# Palm-size hexacopter toy drone

## Who and why
We make and sell radio-controlled toys. Beginners from 8 years up want a small hexacopter to fly at home straight from the box, and it has to survive their mistakes.

## Goals
- 100,000 a year
- Factory cost of the craft without handset: US$9 at most

## Targets
- Fits our gift-box tray: a 160 mm circle, 40 mm high
- Ready to fly at 45 g or less
- 3.7 V supply, 7.4 W in a hover, 0.12 h of hovering per charge
- Full-throttle lift of at least 1.5 times the weight until the charge ends
- Radio control to 40 m in the open
- Drifts into a wall at 1 m/s without anything touching a turning rotor
- A blocked rotor loses power within 0.5 s
- Lights that show from below at dusk
- Used indoors or in still, dry air; lands on hard floors

## Must work with
- Our four-channel 2.4 GHz handset
- Our USB charging lead (type A, 5 V). It ends in a keyed two-pole header: 2 mm pitch, 5.9 mm wide, 3.6 mm high, 7.6 mm deep

## Safety and service
- EN 71-1 and EN IEC 62115
- The battery comes out only with a tool, but charges without opening anything
- The owner changes a rotor by hand, and other outside parts that break with one small screwdriver

## Our shop
We have a toolroom, presses, moulding, printing, ultrasonic welding and hand assembly lines. Local suppliers cover castings, springs, wire, turned parts, foam, electronics, motors, batteries, fasteners and packaging.

**Design reasoning**

### What the brief asks for, in numbers

Hovering at 7.4 W for 0.12 h takes 0.89 Wh, which is 0.24 Ah at 3.7 V. Adding up the pieces as sized below gives an estimate of 38 g, so I judge lift and knocks at 38 g, or 0.37 N. Each of six rotors then carries 0.06 N in a hover. The worst bump is a wall met by one arm at 1 m/s: ½ × 0.038 × 1² = 19 mJ.

### Six rotors in one ring

Three arms with stacked pairs of rotors would make a narrower craft. But a 15 mm motor with its propeller stands 23.4 mm tall, and two make 46.8 mm, above the 40 mm limit. So there are six arms, 60° apart.

Motors on a 45 mm radius also stand 45 mm from each other, and 38 mm propellers leave 7 mm between their circles. Filling the 160 mm tray with the same gaps would allow a 48.7 mm radius and 41.7 mm propellers. For the same lift, propellers of that size and the same shape turn slower but need about 10 percent more torque. With direct drive the current follows the torque, so a hover would take about 2.25 A instead of 2.05 A, and the arms get longer. I keep 45 mm. Neighbouring rotors turn opposite ways, so their torques cancel.

### Brushed motors, one transistor each

Brushless motors last longer, but each needs a three-phase bridge of six transistors: 36 in all, against 6. The cost aim settles it: bought coreless brushed motors, 6 x 15 mm, with the propeller directly on the 0.8 mm shaft.

- **Hover:** 0.23 mN m at 25,500 rpm. At 0.69 mN m per ampere that is 0.33 A each, and 6 × 0.33 + 0.07 = 2.05 A with the logic, or 7.6 W.
- **Full throttle:** an estimated 0.13 N of lift at 35,800 rpm, so 6 × 0.13 = 0.78 N, 2.1 times the weight on a fresh charge. This takes about 0.5 mN m, all of the motor's rated torque.
- **Speeding up:** peak torque is 0.9 mN m. The controller holds each motor to 1.4 A, so the battery gives at most 6 × 1.4 + 0.07 = 8.5 A.

The propellers are moulded in PA6, which is tough in thin blades. At the motor's no-load 50,000 rpm, a 0.05 g blade centred 10 mm out pulls with about 14 N. Over some 2.6 mm² at the hub that is 5 MPa, which is low against the 40 MPa or so at which moist PA6 yields. One hand carries raised pips, and so do the hull's collars for clockwise motors.

### A moulded hull around a small circuit board

The circuit board could itself be the frame, with motors at the ends of its arms. That star would need a blank of about 98 x 86 mm. A central board needs 41 x 37 mm, under a fifth of the four-layer laminate, and a broken arm doesn't scrap the electronics. So the arms are hollow mouldings in two halves, parted level at 15.8 mm above the floor.

The upper half is ABS with a 0.9 mm wall: stiff, glossy, and good at holding small screws. The lower half is white PP, 0.75 mm thick: lighter, tough in landings, and thin enough to glow. Lamps on the board also shine through four 1.8 mm holes in the belly.

At this volume both are injection moulded. To keep slides out of the moulds, every opening faces the draw or lies where the two steels shut on each other. That costs draft: 3° in the ports and collar windows.

### Holding and cooling a motor

Each can pushes up from below into a collar of the upper half. Three crush ribs on a 5.8 mm circle grip the 6 mm can, and a 1 mm cap takes the lift. A ledge in the lower half stands 0.2 mm under the can and takes the push when a propeller is pressed on. At its rated 0.8 A a winding sheds about 0.8² × 1.5 = 1 W, so each pod has four slots, 1.9 mm wide, open to the propeller's wash. Dry use allows this.

### A sprung rail outside each rotor

A full ring round every rotor would guard better, but neighbouring circles are only 7 mm apart. I fit an outer rail over 103° of each rotor, on two struts. It is moulded in acetal, which springs back. One screw holds it, and the collar's flats stop it from turning.

The struts pass the blade tips at about 8 mm, and the rail's outer face is 10.35 mm beyond them. With an estimated stiffness of 0.8 N/mm, 19 mJ pushes the guard in by √(2 × 19 / 0.8) = 6.9 mm, which leaves about 1 mm. Struts 4.5 mm further in would be stiffer, at 1 N/mm, but would have only 3.5 mm of room, and a bump in line with one would bring it to the blades at 0.55 m/s or less. Making them thicker there would add weight at the craft's edge, and power being cut to a blocked rotor wouldn't make up the shortfall. At the 45 g limit, or 22.5 mJ, the push grows to 7.5 mm, and a stiffness of 0.7 N/mm would use up all 8 mm. Anything clipped to the guards must keep to that room too. It makes the craft's circle 148.7 mm, which the tray takes.

### The battery under the belly

A 250 mAh pouch cell, 7 x 20 x 27 mm, holds under 2 percent more than the 0.246 Ah of a 0.12 h hover, too little to call enough. A sliding tray would be quicker to open, but it has to stay shut without a tool. I use a PP tub with two screws and leave the cell in it for charging. Its plug sits in the tail, where a ribbed grip stands 7 mm out for the fingers. Tongues on the hull fill the notches in the tub's sides. Open windows there would cool the cell better, but would leave the pouch open to a pin.

A 2 mm sponge pad, squeezed to 1.3 mm, stops rattle and allows the cell to swell to 7.7 mm. The tub clears the floor by 2.5 mm, on six soft TPE feet under the motors.

### Wires

Motor leads run inside the arms. Two forks in each arm pinch the pair above the joint, which keeps it clear of the rims as the hull closes. Bought keyed plugs rated 2.5 A connect the motors; the battery's is rated 9 A. The aerial is a 31 mm wire, a quarter wave at 2.4 GHz, rising under the dome.

### Building and repair

1. Press the motors into the upper half.
2. Screw in the tested board, plug in the motors and seat their leads.
3. Push the feet into the lower half and close the hull with six screws.
4. Fit the guards, then the propellers.
5. Put the padded cell in its tub, screw that on and plug it in.

All 16 screws are 1.4 x 4 mm. A propeller pulls off by hand. A guard needs its propeller off, then one screw. A worn motor needs the battery unplugged, its propeller off and the hull's six screws out.

### Check against the brief

- **100,000 a year:** met in the choice of process; every moulding comes from a two-plate mould. Even 600,000 guards a year are only one shot in 3.5 minutes, round the clock, from four cavities.
- **US$9:** not costed. Brushed motors, the small board, moulds without slides and one screw size serve it.
- **Size:** met as drawn, with a 148.7 mm circle and 31.1 mm height. Cages have 8.9 mm of height left.
- **45 g:** met on estimate as drawn, 38 g; to be weighed with cages on.
- **3.7 V, 7.4 W and 0.12 h:** voltage met with one lithium cell, power missed at 7.6 W, time to be tested. A hover uses 0.246 of 0.25 Ah, so there is almost no reserve. The transistors must pulse fast enough for current to run on between pulses, through the diodes across the motors. Running steadily, each motor would take 0.61 W for its shaft (0.23 mN m at 25,500 rpm) and 0.33² × 1.5 = 0.16 W for its winding, or 4.6 W for six, at no cost in lift.
- **Lift of 1.5 times weight:** to be tested; I estimate 1.7 near the end of a charge at 38 g. It falls to 1.5 at 42.5 g, so cages may add 4.5 g at most, and less for the air that they hold back.
- **40 m range, handset link, lights:** to be tested.
- **Wall at 1 m/s:** met on estimate as drawn, with 6.9 mm of push against 8 mm of room; to be tested. With cages, at 42.5 g, the push would be 7.3 mm, too close to call met, so they must stiffen the guards as well.
- **Blocked rotor:** to be tested. Each motor's current is measured, and the firmware is to cut all six after 0.2 s.
- **Dry use, hard floors:** met for dry use, and for standing, with 2.5 mm under the tub. On carpet the tub may touch.
- **Hard landings, beginners' mistakes:** not shown. A 1 m fall brings 0.37 J, about 20 times the wall bump; arms, guards and feet have to be worked out for that and drop-tested.
- **Charging lead:** to be tested; the cell's plug is drawn to fit that header, but its housing's sizes are estimated. The craft has no charge control, so I must also ask whether the lead stops at 4.2 V, and at what current it charges.
- **Battery access and charging:** met, with two screws and an outside plug.
- **Owner's repairs:** met for propellers, guards, feet, tub and lower half. The upper half is sold as a spare with its motors and leads in, because the owner can't press motors. That meets the need too: the screws of guards, hull and board all take the same screwdriver, and the motors unplug by hand.
- **EN 71-1, EN IEC 62115:** missed as drawn, because fingers can reach the blades from above and through 22 mm gaps between guards. A clip-on cage must keep children's fingers off each rotor from all sides, at some cost in weight and lift. Its openings, clips and weight have to be worked out. The rest is to be tested, the cell's warmth in its closed tub included.

Other weak spots: a knock of about 3.6 N up or down on a rail's end is estimated to start bending the guard for good, so the cages must brace those ends or the struts become thicker. The battery plug has only 0.5 A in hand at the current limit, and the ratings of plug and cell still need confirming.

### Next steps

The model that follows doesn't have the cages yet; all four steps and the tests above hold up its release.

1. Draw the cages, then redo the weight, hover, lift and bump sums.
2. Test the cell's warmth in its closed tub.
3. Test the motors with faster pulses, and set their current limit to suit.
4. Price the craft with its cages, and the spare upper half.

design.py (build123d, millimetres) builds the pieces and their assembly, and ends with product, the parts list, where each made piece names the folder of its shop programs. Its other words: bodies: what moves as one, the first standing still; joins: how the copies of a body hold; joints: a tree, each at 0 in the pose drawn; flexible: thin and springy; cables: drawn only; order: each copy with the way it comes from, and how far; show: about six seconds of the product at work; yearly: how many are made in a year; spec: the ratings, loads, sizes and flows of such a product; drives: what moves each axis; balances: it walks, flies, swims or balances. Part 1 of 2:

FILE: design.py
"""Palm-sized toy hexacopter: two moulded shells, six coreless motors, guards, a flight board and one lithium cell in a box."""

import collections
import functools
import math

from build123d import *


# Airframe. The nose with the switch is at -x, the battery's plug at +x. Shells and battery box have the product's coordinates.
ARMS = 6
FIRST_ARM = -90
ARM_ANGLES = [FIRST_ARM + k * 360 / ARMS for k in range(ARMS)]
MOTOR_R = 45
WALL = 0.9
DRAFT = 1
SHUT_DRAFT = 3  # in the collars' windows and the ports, where a mould's halves shut on each other
SEAM_Z = 15.8
VALLEY_R = 22.5  # where two arms meet
TIP_R = 54
ARM_OUTLINE = [(23, 7.9), (28, 5.6), (33, 4.8), (38, 5.3), (44, 6.2), (49.5, 5.4), (52.9, 3)]  # along the arm, half width
RIBS = 25
RIB_ENDS = [0, 16, 26.5, 33, 38, 42, 44, 45, 45.6]  # where the ribs meet the arm's middle, in even steps from valley to tip

# Upper shell
CROWN_Z = 27
DECK_Z = 18.6
DOME_R = 41.5
UPPER_SHOULDER = [9, 7.5, 4.8, 3.8, 3.1, 2.6, 2.4, 2.4, 2.4]  # width of the rounded flank, from valley to tip
UPPER_ROOM_SHOULDER = [8.2, 6.7, 4, 2.9, 2.2, 1.7, 1.5, 1.5, 1.5]
UPPER_FLANK = [(0, 0), (0.03, 0.45), (0.2, 0.85), (0.55, 1), (1, 1)]  # its control points, as parts of width and height
SEAT_Z = 18.8
SEAT_D = 9.6
COLLAR_D = 8.6
COLLAR_DRAFT = 3
COLLAR_TOP_Z = 23.7
COLLAR_OPEN = 1.4  # the collar is open beyond this, outward from the motor's axis
CAP_D = 6.8
CAP_HOLE_D = 2.6
SLEEVE_D = 8.1
MOTOR_BORE, BORE_DRAFT = 6.1, 0.7  # under the cap
CRUSH_D, CRUSH_RIB_D, CRUSH_L = 5.8, 0.8, 2.9  # three crush ribs grip the 6 mm can
CRUSH_ANGLES = [-75, 75, 180]
PIP_D, PIP_H = 1.2, 0.25  # marks the clockwise collars and propellers
CAP_PIP_R = 2.6

# Lower shell
OVERHANG = 0.3
HULL_WALL, HULL_FLOOR = 0.75, 0.8
BELLY_Z = 10.2
BELLY_R = 27.5
KNEE_R = 38.8
POD_R = 41.6  # the pod's flat sole begins here
POD_Z = 3.3
LOWER_SHOULDER = [3.6, 3.3, 2.8, 2.5, 2.5, 2.7, 3, 3.9, 4.6]
LOWER_ROOM_SHOULDER = [3.05, 2.8, 2.35, 2.05, 2.15, 2.4, 2.7, 3.55, 4.2]
LOWER_FLANK = [(0, 0), (0.03, 0.32), (0.52, 0.88), (0.68, 1), (1, 1)]
TAB_RIBS = [3, RIBS - 1]  # the ribs of the skin at which tabs stand
TAB_W, TAB_T, TAB_H, TAB_PLAY = 1.6, 1, 0.8, 0.2
SLOT_W = 1.9
SLOT_TOP_Z = 12.2
SLOTS = [(48.3, 1.6, 45), (43.9, 2.4, 92)]  # inner end along and across the arm, and direction
LEDGE_ANGLES = [-135, 0, 135]  # ribs under and round the motor
LEDGE_GUIDE, LEDGE_PLAY = 1.3, 0.2
LAMP_R = 17
LAMP_HOLE_D = 1.8

# Battery box and cell
BOX_L = 29.2  # at the floor
BOX_W = 22.4
BOX_Z = 2.5
BOX_DRAFT = 4
TONGUE_X = 8.2
TONGUE_W, TONGUE_END_Z = 2, 7.5  # tongues fill the notches in the box's sides, so that no pin reaches the cell
TONGUE_PLAY = 0.15
EAR_AT = [(-2.6, -14.1), (2.6, 14.1)]
EAR_D, EAR_ROOT, EAR_T = 4, 6, 1.2
CELL_L, CELL_W, CELL_T = 27, 20, 7  # size 702025: a pouch 25 long, and 2 for its folded protection board
TAPE_L, TAPE_T = 7, 0.15  # over the board and the pouch's end
CELL_LEAD_D, CELL_LEAD_Y = 1.4, 5.6  # AWG 22
CELL_LEAD_SLOT = 1  # at its floor; it pinches a lead by 0.3
CELL_LEAD_SLACK = 3.5  # the leads run on past the plug, so that it can be drawn out
PAD_L, PAD_W, PAD_T, PAD_CORNER = 12, 16, 2, 1  # soft sponge under the cell
PAD_SQUEEZE = 0.7  # it still presses on a cell of 6.7, and gives way to one that has swollen to 7.7
FLOOR_Z = BOX_Z + HULL_FLOOR
CELL_Z = FLOOR_Z + PAD_T - PAD_SQUEEZE
CELL_LEAD_Z = CELL_Z + CELL_T / 2
ROOF_Z = CELL_Z + CELL_T
BAY_L, BAY_W = CELL_L + 1.4, CELL_W + 1.4

# Feet
FOOT_R = 44.5
FOOT_D = 5
FOOT_H = 3.1
FOOT_STEM_D = 2.4
FOOT_BEAD_D = 3
FOOT_GRIP = 1.5

# Screws: TAPPING 1.4x4
SCREW_D, SCREW_L = 1.4, 4
SCREW_HEAD_D, SCREW_HEAD_H = 2.7, 1.15
PILOT_D = 1.1
CLEAR_D = 1.6
BOSS_D = 3
GUARD_SCREW = 5  # outward from the motor's axis
SHELL_SCREW = (26, -1.8)  # along and across the arm, out of the leads' way
WELL_D = 3.1
WELL_FLOOR = 1.1

# Motor: coreless 6 x 15
MOTOR_D, MOTOR_L = 6, 15
MOTOR_NOSE_D = 2.2
SHAFT_D, SHAFT_L = 0.8, 4.5
MOTOR_Z = 22.7  # the can's front face
LEAD_D = 0.8  # AWG 28
LEAD_PITCH = 2.4

# The motor's leads run from a socket off the arm's middle through two forks in the upper shell
SOCKET_SIDE = 2
FORKS = [(SHELL_SCREW[0], SOCKET_SIDE), (34, 0)]  # along and across the arm
FORK_SLOT, FORK_MOUTH, FORK_LEAD_IN = 1.45, 2.2, 0.6  # the slot pinches the pair by 0.15
FORK_LEAD_Z = SEAM_Z + 1.3

# Propeller, from the underside of its hub
PROP_Z = 24.4
PROP_D = 38
HUB_D, HUB_H = 4.5, 6.7
HUB_NECK_D, HUB_NECK_H = 3.2, 0.8
HUB_BORE, HUB_GRIP = 1, 0.74  # three flats in the bore crush on the 0.8 mm shaft, so the hub is not stretched
BLADE = [  # radius, leading edge, trailing edge, height of the chord's middle, pitch angle, thickness
    (1, 1.4, -1.4, 3.05, 36, 0.9), (4, 2.4, -2.6, 3.1, 28, 0.8), (7, 2.9, -3.1, 3.2, 22, 0.7), (10, 2.9, -3, 3.3, 19, 0.65),
    (13, 2.7, -2.6, 3.4, 17, 0.6), (15.5, 2.35, -2.2, 3.5, 15.5, 0.6), (17.3, 1.9, -1.75, 3.55, 14.5, 0.6), (18.4, 1.3, -1.2, 3.6, 14, 0.55),
    (PROP_D / 2, 0.5, -0.45, 3.6, 14, 0.45)]
BLADE_EDGE = 0.3
CAMBER = 0.04
BLADE_PIP_ROW = 2
BLADE_ANGLES = [-7, 54, -56, -10, 55, -56]

# Guard, from the motor's axis and its seat
RING_D, RING_T = 10.9, 1.2
RING_PLAY = 0.15
LUG_D = 4.5
RAIL_R, RAIL_Z = 28.5, 10.3
RAIL_W, RAIL_H = 1.7, 1.1
RAIL_ANGLE = 51.5
KNOB_D = 2.1
STRUT_ANGLE = 38.5
STRUT_W, STRUT_T = 1.9, 1.5  # the rail gives 1.25 mm a newton, and struts and wall stay off the blades up to about 6 N
STRUT_KNEE_R, STRUT_BEND = 24.6, 4.5
STRUT_TOP_R = 28.3
GUSSET = 1.1
ROOT_FILLET = 1  # between the struts and the ring and lug

# Flight board and what is soldered to it
BOARD_R, BOARD_T = 18.5, 0.8  # twelve sides
BOARD_Z = 16.3
BOARD_TAIL_X, BOARD_TAIL_W = 20.4, 7  # at nose and tail
POST_R = 13
SCREW_POSTS, PEG_POSTS = [120, 300], [60, 240]
PEG_D = 1.4
# Keyed two-pole connectors. back: the pins behind the mouth; hole: theirs in the board; mouth: its depth; length: the plug's
Jack = collections.namedtuple("Jack", "width depth height pitch back hole wall mouth length")
MOTOR_JACK = Jack(4.15, 5.4, 3.6, 1.25, 4.5, 0.6, 0.5, 3, 4.3)  # Hirose DF13
POWER_JACK = Jack(5.9, 7.6, 3.6, 2, 6.25, 1.1, 0.55, 4.6, 9.6)  # BT2.0: 1 mm pins at 2 mm; the housing's sizes are estimated
PIN_PLAY = 0.1  # in the board
TERMINAL_WALL = 0.2
PLUG_GRIP = 0.03  # interference of a plug in its header
POWER_X = VALLEY_R + 2  # the header's mouth; the plug's ribbed grip ends 7 out of the tail, where fingers pinch it
GRIP_RIB, GRIP_PITCH = 0.6, 1.6
PORT_PLAY = 0.3  # round that header
SWITCH_X = -18.2  # its lever stands out of the nose, between two arms
SWITCH_L, SWITCH_W, SWITCH_H = 8.5, 3.7, 3.5
SWITCH_PITCH, SWITCH_HOLE = 2.5, 0.9
LEVER_L, LEVER_W, LEVER_H, LEVER_TRAVEL = 2, 1.5, 5, 2
LEVER_Z = BOARD_Z - SWITCH_W / 2
AERIAL_AT = (-14.2, 0)
AERIAL_D, AERIAL_RISE, AERIAL_RUN = 0.6, 6, 24  # a quarter wave at 2.4 GHz
AERIAL_HOLE = 0.7

ON_BASE = (Align.CENTER, Align.CENTER, Align.MIN)
HANGING = (Align.CENTER, Align.CENTER, Align.MAX)


def polar(r, angle, z=0):
    return (r * math.cos(math.radians(angle)), r * math.sin(math.radians(angle)), z)


def on_arms(r=0, z=0, side=0):
    """One place on each arm, with x pointing outward; side is to the left of the arm's middle."""
    return [Rot(0, 0, a) * Pos(r, side, z) for a in ARM_ANGLES]


def slope(degrees):
    return math.tan(math.radians(degrees))


def pin(d, z0, z1, draft=DRAFT):
    """A round pin or boss, d across at z0, that narrows toward z1."""
    with BuildPart() as cone:
        with BuildSketch(Plane.XZ):
            Polygon((0, z0), (d / 2, z0), (d / 2 - abs(z1 - z0) * slope(draft), z1), (0, z1), align=None)
        revolve()
    return cone.part


# The skin of both shells is a loft through ribs over half an arm, mirrored and repeated.


def crown(r):
    """Height of the upper shell's top."""
    return DECK_Z + (CROWN_Z - DECK_Z) * max(1 - (r / DOME_R) ** 2.3, 0) ** 2


def keel(r):
    """Height of the lower shell's underside: level, then arching down to the pod's sole."""
    drop = (BELLY_Z - POD_Z) / (POD_R - BELLY_R)
    if r < KNEE_R:
        return BELLY_Z - drop * max(r - BELLY_R, 0) ** 2 / (KNEE_R - BELLY_R)
    return POD_Z + drop * max(POD_R - r, 0) ** 2 / (POD_R - KNEE_R)


def blend(values, t):
    """A smooth run through evenly spaced values, for t from 0 to 1."""
    v = [2 * values[0] - values[1], *values, 2 * values[-1] - values[-2]]
    k = min(int(t * (len(values) - 1)), len(values) - 2)
    s = t * (len(values) - 1) - k
    a, b, c, d = v[k:k + 4]
    return b + s * (c - a + s * (2 * a - 5 * b + 4 * c - d + s * (3 * (b - c) + d - a))) / 2


def bezier(points, t):
    n = len(points) - 1
    return [sum(math.comb(n, k) * t ** k * (1 - t) ** (n - k) * p[i] for k, p in enumerate(points)) for i in (0, 1)]


def rim_points(inset):
    """The seam's outline from valley to tip, moved inward."""
    half = 180 / ARMS
    line = Edge.make_spline([polar(VALLEY_R, half), *ARM_OUTLINE, (TIP_R, 0)], [polar(1, half - 90), (0, -1, 0)], scale=False)
    steps = [k / (RIBS - 1) for k in range(RIBS)]
    return [line.position_at(t) + line.tangent_at(t).cross(Vector(0, 0, 1)) * inset for t in steps]


def in_plane(item, plane):
    points = [item.center(), *(v.center() for v in item.vertices())]
    return all(abs((p - plane.origin).dot(plane.z_dir)) < 1e-3 for p in points)


def valley_planes():
    return [Plane((0, 0, 0), z_dir=polar(1, side * (90 + 180 / ARMS))) for side in (1, -1)]


def all_round(arm):
    """Six such arms as one solid."""
    faces = [f for f in arm.faces() if not any(in_plane(f, plane) for plane in valley_planes())]
    return Solid(Shell([f.rotate(Axis.Z, a) for a in ARM_ANGLES for f in faces])).fix().clean()


def skin(height, shoulders, flank, base_z, inset=0, wall=0):
    """One arm along +x, from its outline at base_z to the surface height(r); with wall, the room inside it."""
    side = math.copysign(1, height(0) - base_z)

    def top(r):
        return height(r) - side * wall * math.hypot(1, height(r + 0.5) - height(abs(r - 0.5)))

    ribs = []
    for k, (rim, inner) in enumerate(zip(rim_points(inset), rim_points(inset + 1))):
        t = k / (RIBS - 1)
        way = Vector(blend(RIB_ENDS, t), 0) - rim
        run, way = way.length, way.normalized()
        width = blend(shoulders, t) / way.dot(inner - rim)

        def spot(d, rise):
            p = rim + way * d
            return Vector(p.X, p.Y, base_z + (top(p.length) - base_z) * rise)

        curves = [[spot(width * d, rise) for d, rise in (bezier(flank, i / 8) for i in range(9))],
                  [spot(width + (run - width) * i / 5, 1) for i in range(6)]]
        ribs.append(Wire([Edge.make_spline(c, parameters=list(range(len(c)))) for c in curves]))
    half = Shell.make_loft(ribs).faces()
    faces = [*half, *(f.mirror(Plane.XZ) for f in half)]
    hub, valley = Vector(0, 0, base_z), rim_points(inset)[0] + Vector(0, 0, base_z)
    spoke = Edge.make_line(hub, valley)
    edges = [*(e for f in faces for e in f.edges()), spoke, spoke.mirror(Plane.XZ), Edge.make_line(hub, (0, 0, top(0)))]
    flats = [Face(Wire([e for e in edges if in_plane(e, plane)])) for plane in (Plane.XY.offset(base_z), *valley_planes())]
    return Solid(Shell([*faces, *flats])).fix()


def tab_places(z):
    """Where tabs stand on one arm's rim, with x pointing inward."""
    rim, inner = rim_points(WALL + TAB_PLAY), rim_points(WALL + TAB_PLAY + 1)
    spots = [(rim[k], inner[k] - rim[k], side) for k in TAB_RIBS for side in (1, -1) if side > 0 or k < RIBS - 1]
    return [Location((p.X, side * p.Y, z), side * math.degrees(math.atan2(n.Y, n.X))) for p, n, side in spots]


def tabs():
    # They stand above the lower shell's rim and locate the upper shell from inside
    with BuildPart() as tab:
        with BuildSketch():
            RectangleRounded(TAB_T, TAB_W, 0.45, align=(Align.MIN, Align.CENTER))
        extrude(amount=TAB_H)
        fillet(tab.edges().group_by(Axis.Z)[-1], 0.35)
    with BuildPart() as all_tabs:
        with Locations(*tab_places(SEAM_Z)):
            add(tab.part)
    return all_tabs.part


def collar_flat(draft, motor_x=0):
    """The plane at which a collar opens outward."""
    return Plane((motor_x + COLLAR_OPEN, 0, MOTOR_Z), z_dir=(1, 0, slope(draft)))


def collar_outline(play):
    """Collar and cap from above, at the height of the guard's seat."""
    with BuildSketch() as outline:
        Circle(COLLAR_D / 2 + play)
        split(bisect_by=Plane.YZ.offset(COLLAR_OPEN + (MOTOR_Z - SEAT_Z) * slope(BORE_DRAFT) + play), keep=Keep.BOTTOM)
        Circle(CAP_D / 2 + play)
    return outline.sketch


def collar():
    """The hood over one motor, with the seat for its guard."""
    top_r = COLLAR_D / 2 - (COLLAR_TOP_Z - SEAT_Z) * slope(COLLAR_DRAFT)
    with BuildPart() as hood:
        with BuildSketch(Plane.XZ) as section:
            Polygon((0, SEAT_Z), (COLLAR_D / 2, SEAT_Z), (top_r, COLLAR_TOP_Z), (0, COLLAR_TOP_Z), align=None)
            fillet(section.vertices().group_by(Axis.Y)[-1].sort_by(Axis.X)[-1], 0.55)
        revolve()
        split(bisect_by=collar_flat(BORE_DRAFT), keep=Keep.BOTTOM)
        with BuildSketch(Plane.XZ) as section:
            with Locations((0, SEAT_Z)):
                Rectangle(CAP_D / 2, COLLAR_TOP_Z - SEAT_Z, align=Align.MIN)
            fillet(section.vertices().group_by(Axis.Y)[-1].sort_by(Axis.X)[-1], 0.35)
        revolve()
        with BuildSketch(Plane.XY.offset(SEAT_Z)):
            Circle(SEAT_D / 2)
            with Locations((GUARD_SCREW, 0)):
                Circle(LUG_D / 2 - 0.45)
        extrude(amount=-0.9)
    return hood.part


def motor_pocket():
    """The ribbed bore that grips the can, the hole for its nose, and the window on the outer side."""
    low = SEAM_Z - 0.5
    with BuildPart() as rib:
        with BuildSketch(Plane.XZ):
            Polygon((0, 0), (CRUSH_RIB_D / 2, 0), (CRUSH_RIB_D / 2, 0.7 - CRUSH_L), (0.1, -CRUSH_L), (0, -CRUSH_L), align=None)
        revolve()
    with BuildPart() as pocket:
        with BuildSketch(Plane.XZ):
            rim = CAP_D / 2 + 0.02
            sill = rim + (MOTOR_Z - SEAT_Z) * slope(SHUT_DRAFT)
            Polygon((0, low), (sill + (SEAT_Z - low) * slope(BORE_DRAFT), low), (sill, SEAT_Z), (rim, MOTOR_Z), (0, MOTOR_Z), align=None)
        revolve()
        split(bisect_by=collar_flat(-BORE_DRAFT), keep=Keep.TOP)
        with BuildSketch(Plane.XZ):
            r, nose = MOTOR_BORE / 2, CAP_HOLE_D / 2
            mouth = r + (MOTOR_Z - SEAM_Z - 0.5) * slope(BORE_DRAFT)
            Polygon((0, low), (mouth + 0.3, low), (mouth + 0.3, SEAM_Z), (mouth, SEAM_Z + 0.5), (r, MOTOR_Z),
                    (nose, MOTOR_Z), (nose - 0.02, COLLAR_TOP_Z), (0, COLLAR_TOP_Z), align=None)
        revolve()
        with Locations(*[Location(polar((CRUSH_D + CRUSH_RIB_D) / 2, a, MOTOR_Z), a) for a in CRUSH_ANGLES]):
            add(rib.part, mode=Mode.SUBTRACT)
    return pocket.part


def pilot(mouth_z, end_z):
    """Pilot hole for a thread-forming screw, with its lead-in."""
    way = math.copysign(1, end_z - mouth_z)
    with BuildPart() as hole:
        with BuildSketch(Plane.XZ):
            Polygon((0, mouth_z), (SCREW_D / 2 + 0.05, mouth_z), (PILOT_D / 2 + 0.02, mouth_z + way * 0.3),
                    (PILOT_D / 2 + 0.02 - abs(end_z - mouth_z) * slope(BORE_DRAFT), end_z), (0, end_z), align=None)
        revolve()
    return hole.part


@functools.cache
def upper_arm_outside():
    with BuildPart() as outside:
        add(skin(crown, UPPER_SHOULDER, UPPER_FLANK, SEAM_Z))
        with Locations((MOTOR_R, 0)):
            add(collar())
        with Locations((MOTOR_R + GUARD_SCREW, 0)):
            add(pilot(SEAT_Z, SEAM_Z), mode=Mode.SUBTRACT)
    return outside.part


def fork(start, end):
    # A cross rib with a slot that holds a motor's two leads above the seam while the hull is closed
    low, throat = SEAM_Z - 1, SEAM_Z + FORK_LEAD_IN
    with BuildPart() as rib:
        with BuildSketch(Plane.XY.offset(low)):
            with Locations((0, start)):
                Rectangle(WALL + 0.1, end - start, align=(Align.CENTER, Align.MIN))
        extrude(amount=CROWN_Z - low, taper=-BORE_DRAFT)
        with BuildSketch(Plane.YZ):
            top = FORK_SLOT / 2 - (CROWN_Z - throat) * slope(BORE_DRAFT)
            Polygon((0, low), (FORK_MOUTH / 2, low), (FORK_MOUTH / 2, SEAM_Z), (FORK_SLOT / 2, throat), (top, CROWN_Z), (0, CROWN_Z), align=None)
            mirror(about=Plane.YZ)
        extrude(amount=WALL, both=True, mode=Mode.SUBTRACT)
    return rib.part


@functools.cache
def upper_arm_room():
    # What is hollow under one arm of the upper shell, round the motor's sleeve, two bosses and two forks
    low = SEAM_Z - 1
    with BuildPart() as fittings:
        with Locations((MOTOR_R, 0)):
            add(pin(SLEEVE_D + 0.1, SEAT_Z, low))
        split(bisect_by=collar_flat(-BORE_DRAFT, MOTOR_R), keep=Keep.BOTTOM)
        with Locations((MOTOR_R + GUARD_SCREW, 0)):
            add(pin(BOSS_D + 0.1, SEAT_Z, low))
        with Locations(SHELL_SCREW):
            add(pin(BOSS_D + 0.2, crown(SHELL_SCREW[0]), low))
        with Locations(FORKS[0]):  # from the screw's boss to the flank
            add(fork(SHELL_SCREW[1] - SOCKET_SIDE, 6))
        with Locations(FORKS[1]):  # from flank to flank
            add(fork(-6, 6))
    with BuildPart() as room:
        add(skin(crown, UPPER_ROOM_SHOULDER, UPPER_FLANK, SEAM_Z - 0.2, inset=WALL, wall=WALL))
        add(fittings.part, mode=Mode.SUBTRACT)
        with Locations((MOTOR_R, 0)):
            add(motor_pocket())
    return room.part


def shell_pilot():
    return pilot(SEAM_Z, crown(SHELL_SCREW[0]) - WALL - 0.2).moved(Pos(*SHELL_SCREW))


def board_posts():
    # Four posts under the dome: two cored bosses take screws, two thin ribs end in pegs
    seat_z, root_z = BOARD_Z + BOARD_T, crown(POST_R) - WALL / 2
    mid_wall = Plane((0, 0, root_z), z_dir=(crown(POST_R - 0.5) - crown(POST_R + 0.5), 0, 1))
    with BuildPart() as boss:
        add(pin(BOSS_D + 0.2, CROWN_Z, seat_z, BORE_DRAFT))
        split(bisect_by=mid_wall, keep=Keep.BOTTOM)
        add(pilot(seat_z, root_z - WALL / 2), mode=Mode.SUBTRACT)
    with BuildPart() as peg:
        with BuildSketch(Plane.XY.offset(seat_z)):
            Rectangle(BOSS_D, WALL + 0.02)
        extrude(amount=CROWN_Z - seat_z, taper=-BORE_DRAFT)
        add(pin(PEG_D + 0.25, CROWN_Z, BOARD_Z - 0.4, BORE_DRAFT))
        split(bisect_by=mid_wall, keep=Keep.BOTTOM)
    with BuildPart() as posts:
        for post, angles in ((boss.part, SCREW_POSTS), (peg.part, PEG_POSTS)):
            with Locations(*[Location(polar(POST_R, a), a) for a in angles]):
                add(post)
    return posts.part


def plug_relief():
    # A notch in the upper shell's rim over the battery's socket
    with BuildPart() as notch:
        with Locations((VALLEY_R, 0, SEAM_Z - 0.1)):
            Box(5, POWER_JACK.width + 2 * PORT_PLAY, BOARD_Z + PORT_PLAY - SEAM_Z + 0.1, align=ON_BASE)
    return notch.part


def collar_pips():
    # A pip on the cap of each clockwise motor, to match those on its propeller
    with BuildPart() as pips:
        with Locations(*on_arms(MOTOR_R - CAP_PIP_R, COLLAR_TOP_Z)[1::2]):
            add(pin(PIP_D, 0, PIP_H, 40))
    return pips.part


def make_upper_shell():
    with BuildPart() as arm:
        add(upper_arm_outside())
        add(upper_arm_room(), mode=Mode.SUBTRACT)
        add(shell_pilot(), mode=Mode.SUBTRACT)
    with BuildPart() as shell:
        add(all_round(arm.part))
        add(board_posts())
        add(collar_pips())
        add(plug_relief(), mode=Mode.SUBTRACT)
    return shell.part


@functools.cache
def lower_arm_outside():
    with BuildPart() as outside:
        add(skin(keel, LOWER_SHOULDER, LOWER_FLANK, SEAM_Z, inset=OVERHANG))
        with Locations((FOOT_R, 0)):
            add(pin(FOOT_D + 0.3, POD_Z + 0.6, FOOT_H, 5))
    return outside.part


@functools.cache
def lower_arm_room():
    # What is hollow in one arm of the lower shell, round ledges, screw well and the foot's seat
    ledge_z, can_r = MOTOR_Z - MOTOR_L - LEDGE_PLAY, MOTOR_D / 2 + LEDGE_PLAY
    with BuildPart() as ledges:
        with BuildSketch(Plane.XY.offset(ledge_z + LEDGE_GUIDE)):
            with Locations(*[Location(polar(2.3, a), a) for a in LEDGE_ANGLES]):
                RectangleRounded(6.5, HULL_WALL, 0.3, align=(Align.MIN, Align.CENTER))
        extrude(amount=POD_Z - ledge_z - LEDGE_GUIDE, taper=-0.7)
        with BuildSketch(Plane.XZ):
            Polygon((0, ledge_z), (can_r, ledge_z), (can_r + 0.03, ledge_z + 0.8), (can_r + 0.35, ledge_z + LEDGE_GUIDE), (0, ledge_z + LEDGE_GUIDE), align=None)
        revolve(mode=Mode.SUBTRACT)
    with BuildPart() as buttress:  # under each tab
        with BuildSketch():
            with Locations((TAB_T + 0.05, 0)):
                RectangleRounded(TAB_T + 1, TAB_W + 0.1, 0.5, align=(Align.MAX, Align.CENTER))
        extrude(amount=POD_Z - SEAM_Z, taper=-DRAFT)
    with BuildPart() as fittings:
        with Locations((MOTOR_R, 0)):
            add(ledges.part)
        with Locations(*tab_places(SEAM_Z)):
            add(buttress.part)
        with Locations((FOOT_R, 0)):
            add(pin(FOOT_BEAD_D + 1.3, POD_Z, FOOT_H + FOOT_GRIP))
        with Locations(SHELL_SCREW):
            add(pin(WELL_D + 2 * HULL_WALL + 0.2, BELLY_Z, SEAM_Z))
    with BuildPart() as room:
        add(skin(keel, LOWER_ROOM_SHOULDER, LOWER_FLANK, SEAM_Z + 0.2, inset=OVERHANG + HULL_WALL, wall=HULL_FLOOR))
        add(fittings.part, mode=Mode.SUBTRACT)
    return room.part


@functools.cache
def lower_arm_openings():
    """Four slots in the pod, the hole for the foot and the screw's well, all open downward."""
    with BuildPart() as slot:
        with BuildSketch(Plane.YZ) as section:
            flare = (SLOT_TOP_Z - BOX_Z + 1) * slope(0.6)
            Polygon((-SLOT_W / 2 - flare, BOX_Z - 1), (SLOT_W / 2 + flare, BOX_Z - 1), (SLOT_W / 2, SLOT_TOP_Z), (-SLOT_W / 2, SLOT_TOP_Z), align=None)
            fillet(section.vertices().group_by(Axis.Y)[-1], SLOT_W / 2 - 0.1)
        extrude(amount=6)
        split(bisect_by=Plane((0, 0, BOX_Z - 0.5), z_dir=(1, 0, -slope(5.5))))
    with BuildPart() as openings:
        with Locations(*[Location((u, s * v, 0), s * a) for u, v, a in SLOTS for s in (1, -1)]):
            add(slot.part)
        with Locations((FOOT_R, 0, BOX_Z - 1)):
            Cylinder(FOOT_STEM_D / 2, FOOT_H + FOOT_GRIP + 1 - BOX_Z, align=ON_BASE)
        with Locations(SHELL_SCREW):
            add(pin(WELL_D + 0.1, BELLY_Z - 1, SEAM_Z - WELL_FLOOR, 0.6))
            add(pin(CLEAR_D, SEAM_Z - WELL_FLOOR, SEAM_Z, 0))
    return openings.part


def box_body(top_z):
    """The battery box from outside, without its ears."""
    with BuildPart() as body:
        with BuildSketch(Plane.XY.offset(BOX_Z)):
            RectangleRounded(BOX_L, BOX_W, HULL_WALL + 0.3)
        extrude(amount=top_z - BOX_Z, taper=-BOX_DRAFT)
        fillet(body.edges().group_by(Axis.Z)[0], 0.7)
    return body.part


def box_notches(side_z, lead_z, play=0):
    """Four notches in the box's sides and one for the leads in its tail, from those heights up to the rim."""
    lead_w, top_z = POWER_JACK.pitch + CELL_LEAD_D + 0.4, BELLY_Z + HULL_FLOOR
    with BuildPart() as notches:
        with BuildSketch(Plane.XY.offset(top_z)):
            with GridLocations(2 * TONGUE_X, BOX_W, 2, 2):
                Rectangle(TONGUE_W + 0.3 - 2 * play, 4)
        extrude(amount=side_z - top_z, taper=2)
        with BuildSketch(Plane.XY.offset(top_z)):
            with Locations((BOX_L / 2, CELL_LEAD_Y)):
                Rectangle(4, lead_w - 2 * play)
        extrude(amount=lead_z - top_z, taper=2)
    return notches.part


def box_outside():
    with BuildPart() as outside:
        add(box_body(BELLY_Z))
        with BuildSketch(Plane.XY.offset(BELLY_Z)):  # two ears for the screws
            for x, y in EAR_AT:
                root = math.copysign(BOX_W / 2, y)
                Polygon((x - EAR_ROOT / 2, root), (x + EAR_ROOT / 2, root), (x + EAR_D / 2 - 0.2, y), (x - EAR_D / 2 + 0.2, y), align=None)
                with Locations((x, y)):
                    Circle(EAR_D / 2)
        extrude(amount=EAR_T, dir=(0, 0, -1))
    return outside.part


def make_battery_box():
    # A tub with a closed floor, screwed under the belly. The cell is charged in it, through its plug
    with BuildPart() as room:
        with BuildSketch(Plane.XY.offset(FLOOR_Z)):
            flare = 2 * HULL_FLOOR * slope(BOX_DRAFT)
            RectangleRounded(BOX_L - 2 * HULL_WALL + flare, BOX_W - 2 * HULL_WALL + flare, 0.4)
        extrude(amount=BELLY_Z - FLOOR_Z, taper=-BOX_DRAFT)
        fillet(room.edges().group_by(Axis.Z)[0], 0.3)
    with BuildPart() as box:
        add(box_outside())
        add(room.part, mode=Mode.SUBTRACT)
        add(box_notches(TONGUE_END_Z - TONGUE_PLAY, CELL_LEAD_Z + CELL_LEAD_D / 2 - TONGUE_PLAY), mode=Mode.SUBTRACT)
        with BuildSketch(Plane.XY.offset(CELL_LEAD_Z - CELL_LEAD_D / 2)):  # two slots grip the cell's leads
            with Locations((BOX_L / 2, CELL_LEAD_Y)), GridLocations(0, POWER_JACK.pitch, 1, 2):
                Rectangle(4, CELL_LEAD_SLOT)
        extrude(amount=CELL_LEAD_D, taper=-BOX_DRAFT, mode=Mode.SUBTRACT)
        with Locations(*[(x, y, BELLY_Z) for x, y in EAR_AT]):
            Hole(CLEAR_D / 2, EAR_T)
    return box.part


def tongues():
    """They hang from the belly, fill the box's notches and locate it. Four close its sides; the fifth keeps the cell's leads down in their slots."""
    with BuildPart() as hanging:
        add(box_notches(TONGUE_END_Z, CELL_LEAD_Z + CELL_LEAD_D / 2, TONGUE_PLAY))
        add(box_body(BELLY_Z + HULL_FLOOR / 4), mode=Mode.INTERSECT)
    return hanging.part


def belly_fittings():
    # Inside the belly: the closed roof over the cell, and two bosses for the box's screws
    root_z, top_z = BELLY_Z + HULL_FLOOR / 2, ROOF_Z + HULL_FLOOR
    with BuildPart() as fittings:
        with BuildSketch(Plane.XY.offset(top_z)):
            RectangleRounded(BAY_L + 2 * HULL_WALL, BAY_W + 2 * HULL_WALL, HULL_WALL + 0.4)
        extrude(amount=root_z - top_z, taper=-DRAFT)
        with Locations(*EAR_AT):
            add(pin(BOSS_D + 0.1, root_z, BELLY_Z + SCREW_L + 0.4))
    return fittings.part


def belly_openings():
    # The cell's bay, the pilots of the box's screws and holes under the lamps, all open downward
    lamp = pin(LAMP_HOLE_D, BELLY_Z - 1, BELLY_Z + HULL_FLOOR + 0.5)
    with BuildPart() as openings:
        with BuildSketch(Plane.XY.offset(ROOF_Z)):
            RectangleRounded(BAY_L, BAY_W, 0.4)
        extrude(amount=TONGUE_END_Z - 1 - ROOF_Z, taper=-DRAFT)
        with Locations(*EAR_AT):
            add(pilot(BELLY_Z - 0.05, BELLY_Z + SCREW_L - EAR_T + 0.6))
        with Locations(*[polar(LAMP_R, a) for a in SCREW_POSTS + PEG_POSTS]):
            add(lamp)
    return openings.part


def ports():
    # Notches in the lower shell's rim for the battery's socket and the switch's lever
    socket = (VALLEY_R - 1, POWER_JACK.width, BOARD_Z - POWER_JACK.height)
    lever = (1 - VALLEY_R, LEVER_L + LEVER_TRAVEL + 0.4, LEVER_Z - LEVER_W / 2)
    with BuildPart() as notches:
        for x, width, z in (socket, lever):
            with BuildSketch(Plane.XY.offset(z - PORT_PLAY)):
                with Locations((x, 0)):
                    Rectangle(6, width + 2 * PORT_PLAY)
            extrude(amount=SEAM_Z + 0.2 - z + PORT_PLAY, taper=-SHUT_DRAFT)
    return notches.part


def make_lower_shell():
    with BuildPart() as arm:
        add(lower_arm_outside())
        add(lower_arm_room(), mode=Mode.SUBTRACT)
        add(lower_arm_openings(), mode=Mode.SUBTRACT)
        add(tabs())
    with BuildPart() as shell:
        add(all_round(arm.part))
        add(belly_fittings() + tongues())
        add(belly_openings() + ports(), mode=Mode.SUBTRACT)
    return shell.part


def strut_path():
    """The middle line of a guard's strut, in the plane through the motor's axis."""
    with BuildLine(Plane.XZ) as path:
        FilletPolyline((COLLAR_D / 2 - 0.5, STRUT_T / 2), (STRUT_KNEE_R, STRUT_T / 2), (STRUT_TOP_R, RAIL_Z), radius=STRUT_BEND)
    return path.wire()


def make_guard():
    path = strut_path()
    with BuildPart() as strut:
        with BuildSketch(Plane.YZ.offset(path.position_at(0).X)):
            with Locations((0, STRUT_T / 2)):
                RectangleRounded(STRUT_W, STRUT_T, 0.35)
        sweep(path=path)
        lean = path.tangent_at(1)
        with BuildSketch(Plane(path.position_at(1), x_dir=(0, 1, 0), z_dir=(lean.Z, 0, -lean.X))):  # gussets under the rail
            reach = STRUT_W / 2 + GUSSET - 0.05
            Rectangle(2 * reach, GUSSET + 0.4, align=(Align.CENTER, Align.MAX))
            with Locations((-reach, -GUSSET - 0.4), (reach, -GUSSET - 0.4)):
                Circle(GUSSET, mode=Mode.SUBTRACT)
        extrude(amount=0.3, both=True)
    with BuildPart() as guard:
        with BuildSketch(Plane.XZ.rotated((0, 0, -RAIL_ANGLE))):
            with Locations((RAIL_R, RAIL_Z)):
                RectangleRounded(RAIL_W, RAIL_H, 0.42)
        revolve(revolution_arc=2 * RAIL_ANGLE)
        with Locations(*[Location(polar(RAIL_R, a, RAIL_Z), a) for a in (-RAIL_ANGLE, RAIL_ANGLE)]):
            Sphere(KNOB_D / 2)
        with Locations(Location((0, 0, 0), STRUT_ANGLE), Location((0, 0, 0), -STRUT_ANGLE)):
            add(strut.part)
        with BuildSketch():
            Circle(RING_D / 2)
            SlotCenterPoint((GUARD_SCREW - 1, 0), (GUARD_SCREW, 0), LUG_D)
            with Locations(Location((0, 0, 0), STRUT_ANGLE), Location((0, 0, 0), -STRUT_ANGLE)):
                Rectangle(GUARD_SCREW + LUG_D / 2, STRUT_W - 0.1, align=(Align.MIN, Align.CENTER))
            offset(amount=ROOT_FILLET)  # out and in again rounds the inside corners at the struts' roots
            offset(amount=-ROOT_FILLET)
        extrude(amount=RING_T)
        extrude(collar_outline(RING_PLAY), RING_T, mode=Mode.SUBTRACT)  # the collar's flats clock the guard
        with Locations((GUARD_SCREW, 0, RING_T)):
            Hole(CLEAR_D / 2)
    return guard.part


def blade_line(row, hand, lift=0):
    """Points across a blade from trailing to leading edge: its cambered middle line, or with lift 1 and -1 its faces."""
    r, lead, trail, z, pitch, thick = row
    chord, points = lead - trail, []
    for s in (k / 6 for k in range(7)):
        swell = 4 * s * (1 - s)
        rise = (s - 0.5) * chord * slope(pitch) + CAMBER * chord * swell + lift * (BLADE_EDGE + (thick - BLADE_EDGE) * swell ** 0.7) / 2
        points.append(Vector(r, hand * (trail + s * chord), z + rise))
    return points


def propeller(hand):
    """Two blades on a domed hub; hand 1 lifts turning anticlockwise, seen from above."""
    sections = []
    for row in BLADE:
        over, under = blade_line(row, hand, 1), blade_line(row, hand, -1)
        sections.append(Wire([Edge.make_spline(over), Edge.make_line(over[-1], under[-1]), Edge.make_spline(under[::-1]), Edge.make_line(under[0], over[0])]))
    blade, r = Solid.make_loft(sections), HUB_D / 2
    with BuildPart() as prop:
        with BuildSketch(Plane.XZ):
            with BuildLine():
                Polyline((0, HUB_H), (0, 0), (HUB_NECK_D / 2, 0), (HUB_NECK_D / 2, HUB_NECK_H), (r, HUB_NECK_H + 0.6), (r, HUB_H - r))
                RadiusArc((r, HUB_H - r), (0, HUB_H), -r)
            make_face()
        revolve()
        with PolarLocations(0, 2):
            add(blade)
        with BuildSketch():
            Circle(HUB_BORE / 2)
            RegularPolygon(HUB_GRIP / 2, 3, major_radius=False, mode=Mode.INTERSECT)
        extrude(amount=MOTOR_Z + SHAFT_L - PROP_Z, mode=Mode.SUBTRACT)  # the shaft's end bottoms in the bore
        Cone(HUB_BORE / 2 + 0.2, HUB_GRIP / 2 - 0.05, 0.4, align=ON_BASE, mode=Mode.SUBTRACT)
    return prop.part


def make_propeller_a():
    return propeller(1)


def make_propeller_b():
    with BuildPart() as prop:
        add(propeller(-1))
        with PolarLocations(0, 2), Locations(blade_line(BLADE[BLADE_PIP_ROW], -1)[3]):  # a pip on each blade tells it from the other hand
            Sphere(PIP_D / 2)
    return prop.part


def make_foot():
    r, stem, bead_z = FOOT_D / 2, FOOT_STEM_D / 2, FOOT_H + FOOT_GRIP
    with BuildPart() as foot:
        with BuildSketch(Plane.XZ):
            with BuildLine():
                RadiusArc((0, 0), (r, r), -r)
                Polyline((r, r), (r, FOOT_H), (stem, FOOT_H), (stem, bead_z), (FOOT_BEAD_D / 2, bead_z), (FOOT_BEAD_D / 2, bead_z + 0.3),
                         (stem - 0.25, bead_z + 0.9), (0, bead_z + 0.9), (0, 0))
            make_face()
        revolve()
    return foot.part


def make_foam_pad():
    with BuildPart() as pad:
        with BuildSketch():
            RectangleRounded(PAD_L, PAD_W, PAD_CORNER)
        extrude(amount=PAD_T)
    return pad.part


def board_outline():
    """Corners of the board: twelve sides, drawn out over the battery's socket and over the switch."""
    half = [(BOARD_TAIL_X, BOARD_TAIL_W / 2), *(polar(BOARD_R / math.cos(math.radians(15)), 15 + 30 * k)[:2] for k in range(6)), (-BOARD_TAIL_X, BOARD_TAIL_W / 2)]
    return [*half, *((-x, -y) for x, y in half)]


def make_flight_board():
    with BuildPart() as board:
        with BuildSketch():
            Polygon(*board_outline(), align=None)
            with Locations(*[polar(POST_R, a) for a in SCREW_POSTS + PEG_POSTS]):
                Circle(CLEAR_D / 2, mode=Mode.SUBTRACT)
            for jack, places in ((MOTOR_JACK, on_arms(BOARD_R, side=SOCKET_SIDE)), (POWER_JACK, [Pos(POWER_X, 0)])):
                with Locations(*places), Locations((-jack.back, 0)), GridLocations(0, jack.pitch, 1, 2):
                    Circle(jack.hole / 2, mode=Mode.SUBTRACT)
            with Locations((SWITCH_X, 0)), GridLocations(0, SWITCH_PITCH, 1, 3):
                Circle(SWITCH_HOLE / 2, mode=Mode.SUBTRACT)
            with Locations(AERIAL_AT):
                Circle(AERIAL_HOLE / 2, mode=Mode.SUBTRACT)
        extrude(amount=BOARD_T)
    return board.part


# Bought parts


def make_motor_can():
    with BuildPart() as can:
        Cylinder(MOTOR_D / 2, MOTOR_L, align=HANGING)
        fillet(can.edges().group_by(Axis.Z)[-1], 0.4)
        Cylinder(MOTOR_NOSE_D / 2, 0.5, align=ON_BASE)  # front bearing
        with Locations((0, 0, -MOTOR_L)):
            Cylinder(MOTOR_D / 2 - 0.5, 0.8, mode=Mode.SUBTRACT)  # the brush cap lies inside the rim
        with Locations((0, 0, 0.5)):
            Hole(SHAFT_D / 2 + 0.03, MOTOR_L - 1.5)
    return can.part


def make_motor_shaft():
    with BuildPart() as shaft:
        with Locations((0, 0, SHAFT_L)):
            Cylinder(SHAFT_D / 2, SHAFT_L + MOTOR_L - 3, align=HANGING)
        chamfer(shaft.edges().group_by(Axis.Z)[-1], 0.1)
    return shaft.part


def make_screw():
    with BuildPart() as screw:
        with BuildSketch(Plane.XZ) as section:
            Polygon((0, -SCREW_L), (0.15, -SCREW_L), (SCREW_D / 2, 1.1 - SCREW_L), (SCREW_D / 2, 0), (SCREW_HEAD_D / 2, 0), (SCREW_HEAD_D / 2, SCREW_HEAD_H), (0, SCREW_HEAD_H), align=None)
            fillet(section.vertices().group_by(Axis.Y)[-1].sort_by(Axis.X)[-1], 0.55)
        revolve()
        with Locations((0, 0, SCREW_HEAD_H)):  # cross recess
            Box(1.4, 0.35, 1.3, mode=Mode.SUBTRACT)
            Box(0.35, 1.4, 1.3, mode=Mode.SUBTRACT)
    return screw.part


def cell_head(inset):
    with BuildPart() as head:
        with BuildSketch(Plane.YZ.offset(CELL_L / 2 - TAPE_L)):
            with Locations((0, CELL_T / 2)):
                RectangleRounded(CELL_W - 2 * inset, CELL_T - 2 * inset, 1.5 - inset)
        extrude(amount=TAPE_L - inset)
    return head.part


def make_cell():
    with BuildPart() as cell:
        with Locations((-TAPE_L / 2, 0, 0)):
            Box(CELL_L - TAPE_L, CELL_W, CELL_T, align=ON_BASE)
        fillet(cell.edges().filter_by(Axis.X), 1.5)
        fillet(cell.faces().sort_by(Axis.X)[0].edges(), 0.9)
        add(cell_head(TAPE_T))
    return cell.part


def make_cell_tape():
    """It insulates the cell's head, and leaves a slit for the leads."""
    with BuildPart() as tape:
        add(cell_head(0))
        add(cell_head(TAPE_T), mode=Mode.SUBTRACT)
        with Locations((CELL_L / 2, CELL_LEAD_Y, CELL_LEAD_Z - CELL_Z)):
            Box(1, POWER_JACK.pitch + CELL_LEAD_D + 0.4, CELL_LEAD_D + 0.4, mode=Mode.SUBTRACT)
    return tape.part


def poles(jack):
    return [Pos(0, side * jack.pitch / 2) for side in (1, -1)]


def header_pin(jack):
    """It stands in the board and turns a right angle into the header's mouth."""
    d = jack.hole - PIN_PLAY
    with BuildPart() as contact:
        with BuildLine(Plane.XZ):
            FilletPolyline((-jack.back, BOARD_T + 1), (-jack.back, -jack.height / 2), (-1, -jack.height / 2), radius=d)
        with BuildSketch(Plane.XY.offset(BOARD_T + 1)):
            with Locations((-jack.back, 0)):
                Circle(d / 2)
        sweep()
    return contact.part


def header(jack):
    """The housing that hangs under the board, its mouth at x = 0 and facing +x."""
    with BuildPart() as housing:
        Box(jack.depth, jack.width, jack.height, align=(Align.MAX, Align.CENTER, Align.MAX))
        with Locations((0, 0, -jack.height / 2)):
            Box(2 * jack.mouth, jack.width - 2 * jack.wall, jack.height - 2 * jack.wall, mode=Mode.SUBTRACT)
        with Locations((0, 0, -jack.height)):  # keyway
            Box(2 * jack.mouth, jack.pitch, 2 * jack.wall, mode=Mode.SUBTRACT)
        with Locations(*poles(jack)):
            add(header_pin(jack), mode=Mode.SUBTRACT)
    return housing.part


def terminal(jack):
    """The sleeve that is crimped on a lead and takes a header's pin."""
    r, front = (jack.hole - PIN_PLAY) / 2, Plane((-jack.mouth, 0, -jack.height / 2), z_dir=(1, 0, 0))
    with BuildPart() as sleeve:
        with BuildSketch(front):
            Circle(r + TERMINAL_WALL)
        extrude(amount=jack.length)
        with BuildSketch(front):
            Circle(r)
        extrude(amount=jack.mouth - 0.9, mode=Mode.SUBTRACT)
    return sleeve.part


def plug(jack):
    """The housing that fills the header's mouth and holds two terminals."""
    inside = jack.height - 2 * jack.wall
    with BuildPart() as housing:
        with BuildSketch(Plane.YZ.offset(-jack.mouth)):
            with Locations((0, -jack.height / 2)):
                Rectangle(jack.width - 2 * jack.wall + PLUG_GRIP, inside)
            with Locations((0, jack.wall - jack.height)):  # key
                Rectangle(jack.pitch - 0.1, 2 * jack.wall - 0.2)
        extrude(amount=jack.length)
        with Locations((jack.length - jack.mouth, 0, -jack.height / 2)):  # grip
            Box(0.6, jack.width - 0.3, inside, align=(Align.MAX, Align.CENTER, Align.CENTER))
        with BuildSketch(Plane.YZ.offset(-jack.mouth)):
            with Locations((0, -jack.height / 2)), GridLocations(jack.pitch, 0, 2, 1):
                Circle((jack.hole - PIN_PLAY) / 2 + TERMINAL_WALL)
        extrude(amount=jack.length, mode=Mode.SUBTRACT)
    return housing.part


def make_motor_socket():
    return header(MOTOR_JACK)


def make_motor_pin():
    return header_pin(MOTOR_JACK)


def make_motor_plug():
    return plug(MOTOR_JACK)


def make_motor_terminal():
    return terminal(MOTOR_JACK)


def make_battery_socket():
    return header(POWER_JACK)


def make_battery_pin():
    return header_pin(POWER_JACK)


def make_battery_plug():
    jack = POWER_JACK
    grip = jack.length - jack.mouth
    with BuildPart() as housing:
        add(plug(jack))
        with BuildSketch(Plane.YZ.offset(grip)):
            with Locations((0, -jack.height / 2)):
                RectangleRounded(jack.width, jack.height, jack.wall)
                Rectangle(jack.width - 3 * jack.wall, jack.height - 2.5 * jack.wall, mode=Mode.SUBTRACT)
        first = extrude(amount=-GRIP_RIB)
        with Locations((-GRIP_PITCH, 0), (-2 * GRIP_PITCH, 0)):
            add(first)
    return housing.part


def make_battery_terminal():
    return terminal(POWER_JACK)


def make_switch_body():
    """It lies on its side on the board, with the lever toward -y."""
    with BuildPart() as body:
        with Locations((0, 0, SWITCH_W / 2)):
            Box(SWITCH_L - 0.4, SWITCH_H, SWITCH_W - 0.4)
        with Locations((0, -SWITCH_H / 2, SWITCH_W / 2)):
            Box(SWITCH_L, SWITCH_H - 0.8, SWITCH_W, align=(Align.CENTER, Align.MIN, Align.CENTER))  # steel frame
            Box(LEVER_L + LEVER_TRAVEL + 0.2, 2, LEVER_W + 0.2, mode=Mode.SUBTRACT)
        with Locations((0, 0, -1.2)), GridLocations(SWITCH_PITCH, 0, 3, 1):
            Box(0.6, 0.4, 4)  # pins
    return body.part


def make_switch_lever():
    with BuildPart() as lever:
        with Locations((-LEVER_TRAVEL / 2, 0.95 - SWITCH_H / 2, SWITCH_W / 2)):
            Box(LEVER_L, LEVER_H + 0.95, LEVER_W, align=(Align.CENTER, Align.MAX, Align.CENTER))
    return lever.part


def make_aerial():
    with BuildPart() as wire:
        with BuildLine():
            FilletPolyline((0, 0, -0.5), (0, 0, AERIAL_RISE), (AERIAL_RUN * 0.7, 0, AERIAL_RISE), (AERIAL_RUN * 0.7, AERIAL_RUN * 0.4, AERIAL_RISE), radius=2)
        with BuildSketch(Plane.XY.offset(-0.5)):
            Circle(AERIAL_D / 2)
        sweep()
    return wire.part

if __name__ == "__main__":
    can, shaft, guard, foot, screw = make_motor_can(), make_motor_shaft(), make_guard(), make_foot(), make_screw()
    prop_a, prop_b = make_propeller_a(), make_propeller_b()
    motor_socket, motor_pin, motor_plug, motor_terminal = make_motor_socket(), make_motor_pin(), make_motor_plug(), make_motor_terminal()
    battery_pin, battery_terminal = make_battery_pin(), make_battery_terminal()
    motors, sockets = on_arms(MOTOR_R, MOTOR_Z), on_arms(BOARD_R, BOARD_Z, SOCKET_SIDE)
    motor_poles = [place * pole for place in sockets for pole in poles(MOTOR_JACK)]
    battery_poles = [Location((POWER_X, 0, BOARD_Z)) * pole for pole in poles(POWER_JACK)]
    rotors = [Location(polar(MOTOR_R, a, PROP_Z), b) for a, b in zip(ARM_ANGLES, BLADE_ANGLES)]
    upside_down = Rot(180, 0, 0)
    switch_place = Location((SWITCH_X, 0, BOARD_Z), 90) * upside_down
    assembly = Compound(children=[
        Location((0, 0, 0)) * make_upper_shell(),  # Upper shell-1
        Location((0, 0, 0)) * make_lower_shell(),  # Lower shell-1
        *[place * can for place in motors[0::2]],  # Motor can
        *[place * shaft for place in motors[0::2]],  # Motor shaft
        *[place * can for place in motors[1::2]],  # Motor can B
        *[place * shaft for place in motors[1::2]],  # Motor shaft B
        *[place * prop_a for place in rotors[0::2]],  # Propeller A
        *[place * prop_b for place in rotors[1::2]],  # Propeller B
        *[place * guard for place in on_arms(MOTOR_R, SEAT_Z)],  # Guard
        *[place * screw for place in on_arms(MOTOR_R + GUARD_SCREW, SEAT_Z + RING_T)],  # Guard screw
        *[place * upside_down * screw for place in on_arms(SHELL_SCREW[0], SEAM_Z - WELL_FLOOR, SHELL_SCREW[1])],  # Shell screw
        *[place * foot for place in on_arms(FOOT_R)],  # Foot
        Location((0, 0, BOARD_Z)) * make_flight_board(),  # Flight board-1
        *[Location(polar(POST_R, a, BOARD_Z)) * upside_down * screw for a in SCREW_POSTS],  # Board screw
        *[place * motor_socket for place in sockets],  # Motor socket
        *[place * motor_pin for place in motor_poles],  # Motor pin
        *[place * motor_plug for place in sockets],  # Motor plug
        *[place * motor_terminal for place in motor_poles],  # Motor terminal
        Location((POWER_X, 0, BOARD_Z)) * make_battery_socket(),  # Battery socket-1
        *[place * battery_pin for place in battery_poles],  # Battery pin
        Location((POWER_X, 0, BOARD_Z)) * make_battery_plug(),  # Battery plug-1
        *[place * battery_terminal for place in battery_poles],  # Battery terminal
        switch_place * make_switch_body(),  # Switch body-1
        switch_place * make_switch_lever(),  # Switch lever-1
        Location((*AERIAL_AT, BOARD_Z)) * make_aerial(),  # Aerial-1
        Location((0, 0, CELL_Z)) * make_cell(),  # Cell-1
        Location((0, 0, CELL_Z)) * make_cell_tape(),  # Cell tape-1
        Location((0, 0, CELL_Z - PAD_T)) * make_foam_pad(),  # Foam pad-1
        Location((0, 0, 0)) * make_battery_box(),  # Battery box-1
        *[Location((x, y, BELLY_Z - EAR_T)) * upside_down * screw for x, y in EAR_AT],  # Box screw
    ])

NUMBERS = range(1, ARMS + 1)
PROPS = [f"Propeller {'AB'[k % 2]}-{k // 2 + 1}" for k in range(ARMS)]
CANS, SHAFTS = ([f"Motor {part}{['', ' B'][k % 2]}-{k // 2 + 1}" for k in range(ARMS)] for part in ("can", "shaft"))
MOTOR = "coreless motor 6 x 15, shaft 0.8, 3.7 V, 50000 rpm, 1.5 ohm"  # each hand is bought with its leads and plug
MOTOR_A = MOTOR + ", anticlockwise, white and black leads"
MOTOR_B = MOTOR + ", clockwise, red and blue leads"
SWITCH = "slide switch SPDT, 8.5 x 3.7, 2 mm travel, lever 5, right angle"
MOTOR_HEADER = "Hirose DF13-2P-1.25DS header, 2 poles, 1.25 mm, 2.5 A"
MOTOR_PLUG = "Hirose DF13-2S-1.25C plug, 2 poles, 1.25 mm, 2.5 A"
POWER_HEADER = "BT2.0 right-angle header, 2 poles, 2 mm, 9 A"
POWER_PLUG = "BT2.0 plug with ribbed grip, 2 poles, 2 mm, 9 A"
UP, DOWN = [0, 0, 1], [0, 0, -1]


def motor_lead(arm, side):
    """From the motor's brush cap down into the pod, up beside the can, through both forks and into the plug."""
    jack, low, bend = MOTOR_JACK, MOTOR_Z - MOTOR_L + 0.4, 3 * LEAD_D
    pinched = side * (FORK_SLOT - LEAD_D) / 2
    way = [((MOTOR_R, side * LEAD_PITCH / 2, low), (0, 0, -1)),
           ((MOTOR_R - bend, side * (LEAD_PITCH + LEAD_D) / 4, low - bend), (-bend, -side * (LEAD_PITCH - LEAD_D) / 4, 0)),
           ((MOTOR_R - 2 * bend, side * LEAD_D / 2, low), (0, 0, 1)),
           *(((u, v + pinched, FORK_LEAD_Z), (-1, 0, 0)) for u, v in FORKS[::-1]),
           ((BOARD_R + jack.length - jack.mouth, SOCKET_SIDE + side * jack.pitch / 2, BOARD_Z - jack.height / 2), (-1, 0, 0))]

    def turned(u, v, z):
        return list(Vector(u, v, z).rotate(Axis.Z, ARM_ANGLES[arm]))

    colour = [["white", "black"], ["red", "blue"]][arm % 2][side < 0]
    return {"d": LEAD_D, "finish": f"{colour} plastic", "through": [["frame", turned(*p), turned(*d)] for p, d in way]}


def battery_lead(side):
    """From the cell's head through the grip in the box's wall, out under the tail, and back into the plug."""
    jack = POWER_JACK
    start = Vector(CELL_L / 2 - TAPE_T, CELL_LEAD_Y + side * jack.pitch / 2, CELL_LEAD_Z)
    end = Vector(POWER_X + jack.length - jack.mouth, side * jack.pitch / 2, BOARD_Z - jack.height / 2)
    out = Vector(1, 0, 0)
    back = end + out * CELL_LEAD_SLACK
    turn = Vector(back.X, start.Y, start.Z)
    across = back - turn
    way = [(start, out), (turn, out), (turn + across / 2 + out * across.length / 2, across.normalized()), (back, -out), (end, -out)]
    return {"d": CELL_LEAD_D, "finish": "red plastic" if side > 0 else "black plastic", "through": [["frame", list(p), list(d)] for p, d in way]}


def spun(turns_a, turns_b):
    """The rotors' angles after so many turns of each hand."""
    return {f"rotor {n}": 360 * (turns_a if n % 2 else -turns_b) for n in NUMBERS}


def each(name):
    return [f"{name}-{n}" for n in NUMBERS]


def pair(name, n=1):
    """The two contacts of connector n."""
    return [f"{name}-{2 * n - 1}", f"{name}-{2 * n}"]


product = {
    "name": "Mini hexacopter toy drone",
    "yearly": 100000,
    "pieces": {
        "Upper shell": {"folder": "upper_shell", "material": "ABS", "finish": "#fa5014 plastic"},
        "Lower shell": {"folder": "lower_shell", "material": "PP", "finish": "white plastic"},
        "Battery box": {"folder": "battery_box", "material": "PP", "finish": "white plastic"},
        "Guard": {"folder": "guard", "material": "acetal (POM)", "finish": "white plastic"},
        "Propeller A": {"folder": "propeller_a", "material": "PA6", "finish": "white plastic"},
        "Propeller B": {"folder": "propeller_b", "material": "PA6", "finish": "white plastic"},
        "Foot": {"folder": "foot", "material": "TPE", "finish": "black rubber"},
        "Foam pad": {"folder": "foam_pad", "material": "foam", "finish": "black foam"},
        "Flight board": {"folder": "flight_board", "material": "FR4", "finish": "green"},
        "Motor can": {"bought": MOTOR_A, "material": "steel, nickel plated", "finish": "nickel", "grams": 1.6},
        "Motor shaft": {"bought": MOTOR_A, "material": "stainless steel", "finish": "steel", "grams": 0.087},
        "Motor can B": {"bought": MOTOR_B, "material": "steel, nickel plated", "finish": "nickel", "grams": 1.6},
        "Motor shaft B": {"bought": MOTOR_B, "material": "stainless steel", "finish": "steel", "grams": 0.087},
        "Guard screw": {"bought": "TAPPING 1.4x4", "finish": "blackened steel"},
        "Shell screw": {"bought": "TAPPING 1.4x4", "finish": "blackened steel"},
        "Board screw": {"bought": "TAPPING 1.4x4", "finish": "blackened steel"},
        "Box screw": {"bought": "TAPPING 1.4x4", "finish": "blackened steel"},
        "Motor socket": {"bought": MOTOR_HEADER, "material": "PA6", "finish": "ivory plastic", "grams": 0.05},
        "Motor pin": {"bought": MOTOR_HEADER, "material": "brass", "finish": "tin", "grams": 0.007},
        "Motor plug": {"bought": MOTOR_PLUG, "material": "PA6", "finish": "ivory plastic", "grams": 0.025},
        "Motor terminal": {"bought": MOTOR_PLUG, "material": "bronze", "finish": "tin", "grams": 0.008},
        "Battery socket": {"bought": POWER_HEADER, "material": "PA6", "finish": "white plastic", "grams": 0.1},
        "Battery pin": {"bought": POWER_HEADER, "material": "brass", "finish": "gold", "grams": 0.055},
        "Battery plug": {"bought": POWER_PLUG, "material": "PA6", "finish": "white plastic", "grams": 0.12},
        "Battery terminal": {"bought": POWER_PLUG, "material": "brass", "finish": "gold", "grams": 0.06},
        "Switch body": {"bought": SWITCH, "material": "zinc steel", "finish": "zinc steel", "grams": 0.24},
        "Switch lever": {"bought": SWITCH, "material": "pom", "finish": "black plastic", "grams": 0.04},
        "Aerial": {"bought": "insulated aerial wire 0.6 x 31", "material": "copper", "finish": "grey plastic", "grams": 0.03, "flexible": True},
        "Cell": {"bought": "lithium polymer pouch cell 702025, 3.7 V, 250 mAh, 40 C, with protection board that opens at 12 A", "material": "foil pouch, lithium polymer", "finish": "silver foil", "grams": 7},
        "Cell tape": {"bought": "adhesive polyimide tape 10 wide, two turns", "material": "polyimide plastic", "finish": "#e8b020 plastic", "grams": 0.09},
    },
    "bodies": {"frame": ["Upper shell-1"], **{f"rotor {n}": [SHAFTS[n - 1], PROPS[n - 1]] for n in NUMBERS}, "lever": ["Switch lever-1"]},
    "joins": [
        *[[can, "Upper shell-1", "press"] for can in CANS],
        *[[prop, shaft, "press"] for prop, shaft in zip(PROPS, SHAFTS)],
        *[[f"Foot-{n}", "Lower shell-1", "snap"] for n in NUMBERS],
        *[[name, "Flight board-1", "solder"] for n in NUMBERS for name in pair("Motor pin", n)],
        *[[f"Motor plug-{n}", f"Motor socket-{n}", "press"] for n in NUMBERS],  # a plug's friction lock, pulled by hand
        *[[name, "Flight board-1", "solder"] for name in (*pair("Battery pin"), "Switch body-1", "Aerial-1")],
        ["Battery plug-1", "Battery socket-1", "press"],  # held by its sprung contacts, and pulled for each charge
        ["Foam pad-1", "Cell-1", "glue"],  # self-adhesive
        ["Cell tape-1", "Cell-1", "glue"],  # self-adhesive, and wound on by the cell's maker
    ],
    "joints": [
        *[{"name": f"rotor {n}", "type": "hinge", "on": "frame", "moves": f"rotor {n}", "at": polar(MOTOR_R, a, MOTOR_Z), "axis": UP} for n, a in zip(NUMBERS, ARM_ANGLES)],
        {"name": "power", "type": "slide", "on": "frame", "moves": "lever", "at": [SWITCH_X, 0, LEVER_Z], "axis": [0, 1, 0], "range": [0, LEVER_TRAVEL]},
    ],
    # Direct drive at 0.69 mN m an ampere: rated at 0.8 A, peak at the current limit of 1.4 A, speed without load.
    # A rotor hovers at 25,500 rpm and 0.23 mN m; at full throttle it turns 35,800 rpm and lifts 0.13 N, twice its share of the weight.
    "drives": [{"joint": f"rotor {n}", "by": [CANS[n - 1], SHAFTS[n - 1]], "rated": 0.0005, "peak": 0.0009, "speed": 300000, "brake": False} for n in NUMBERS],
    "balances": True,
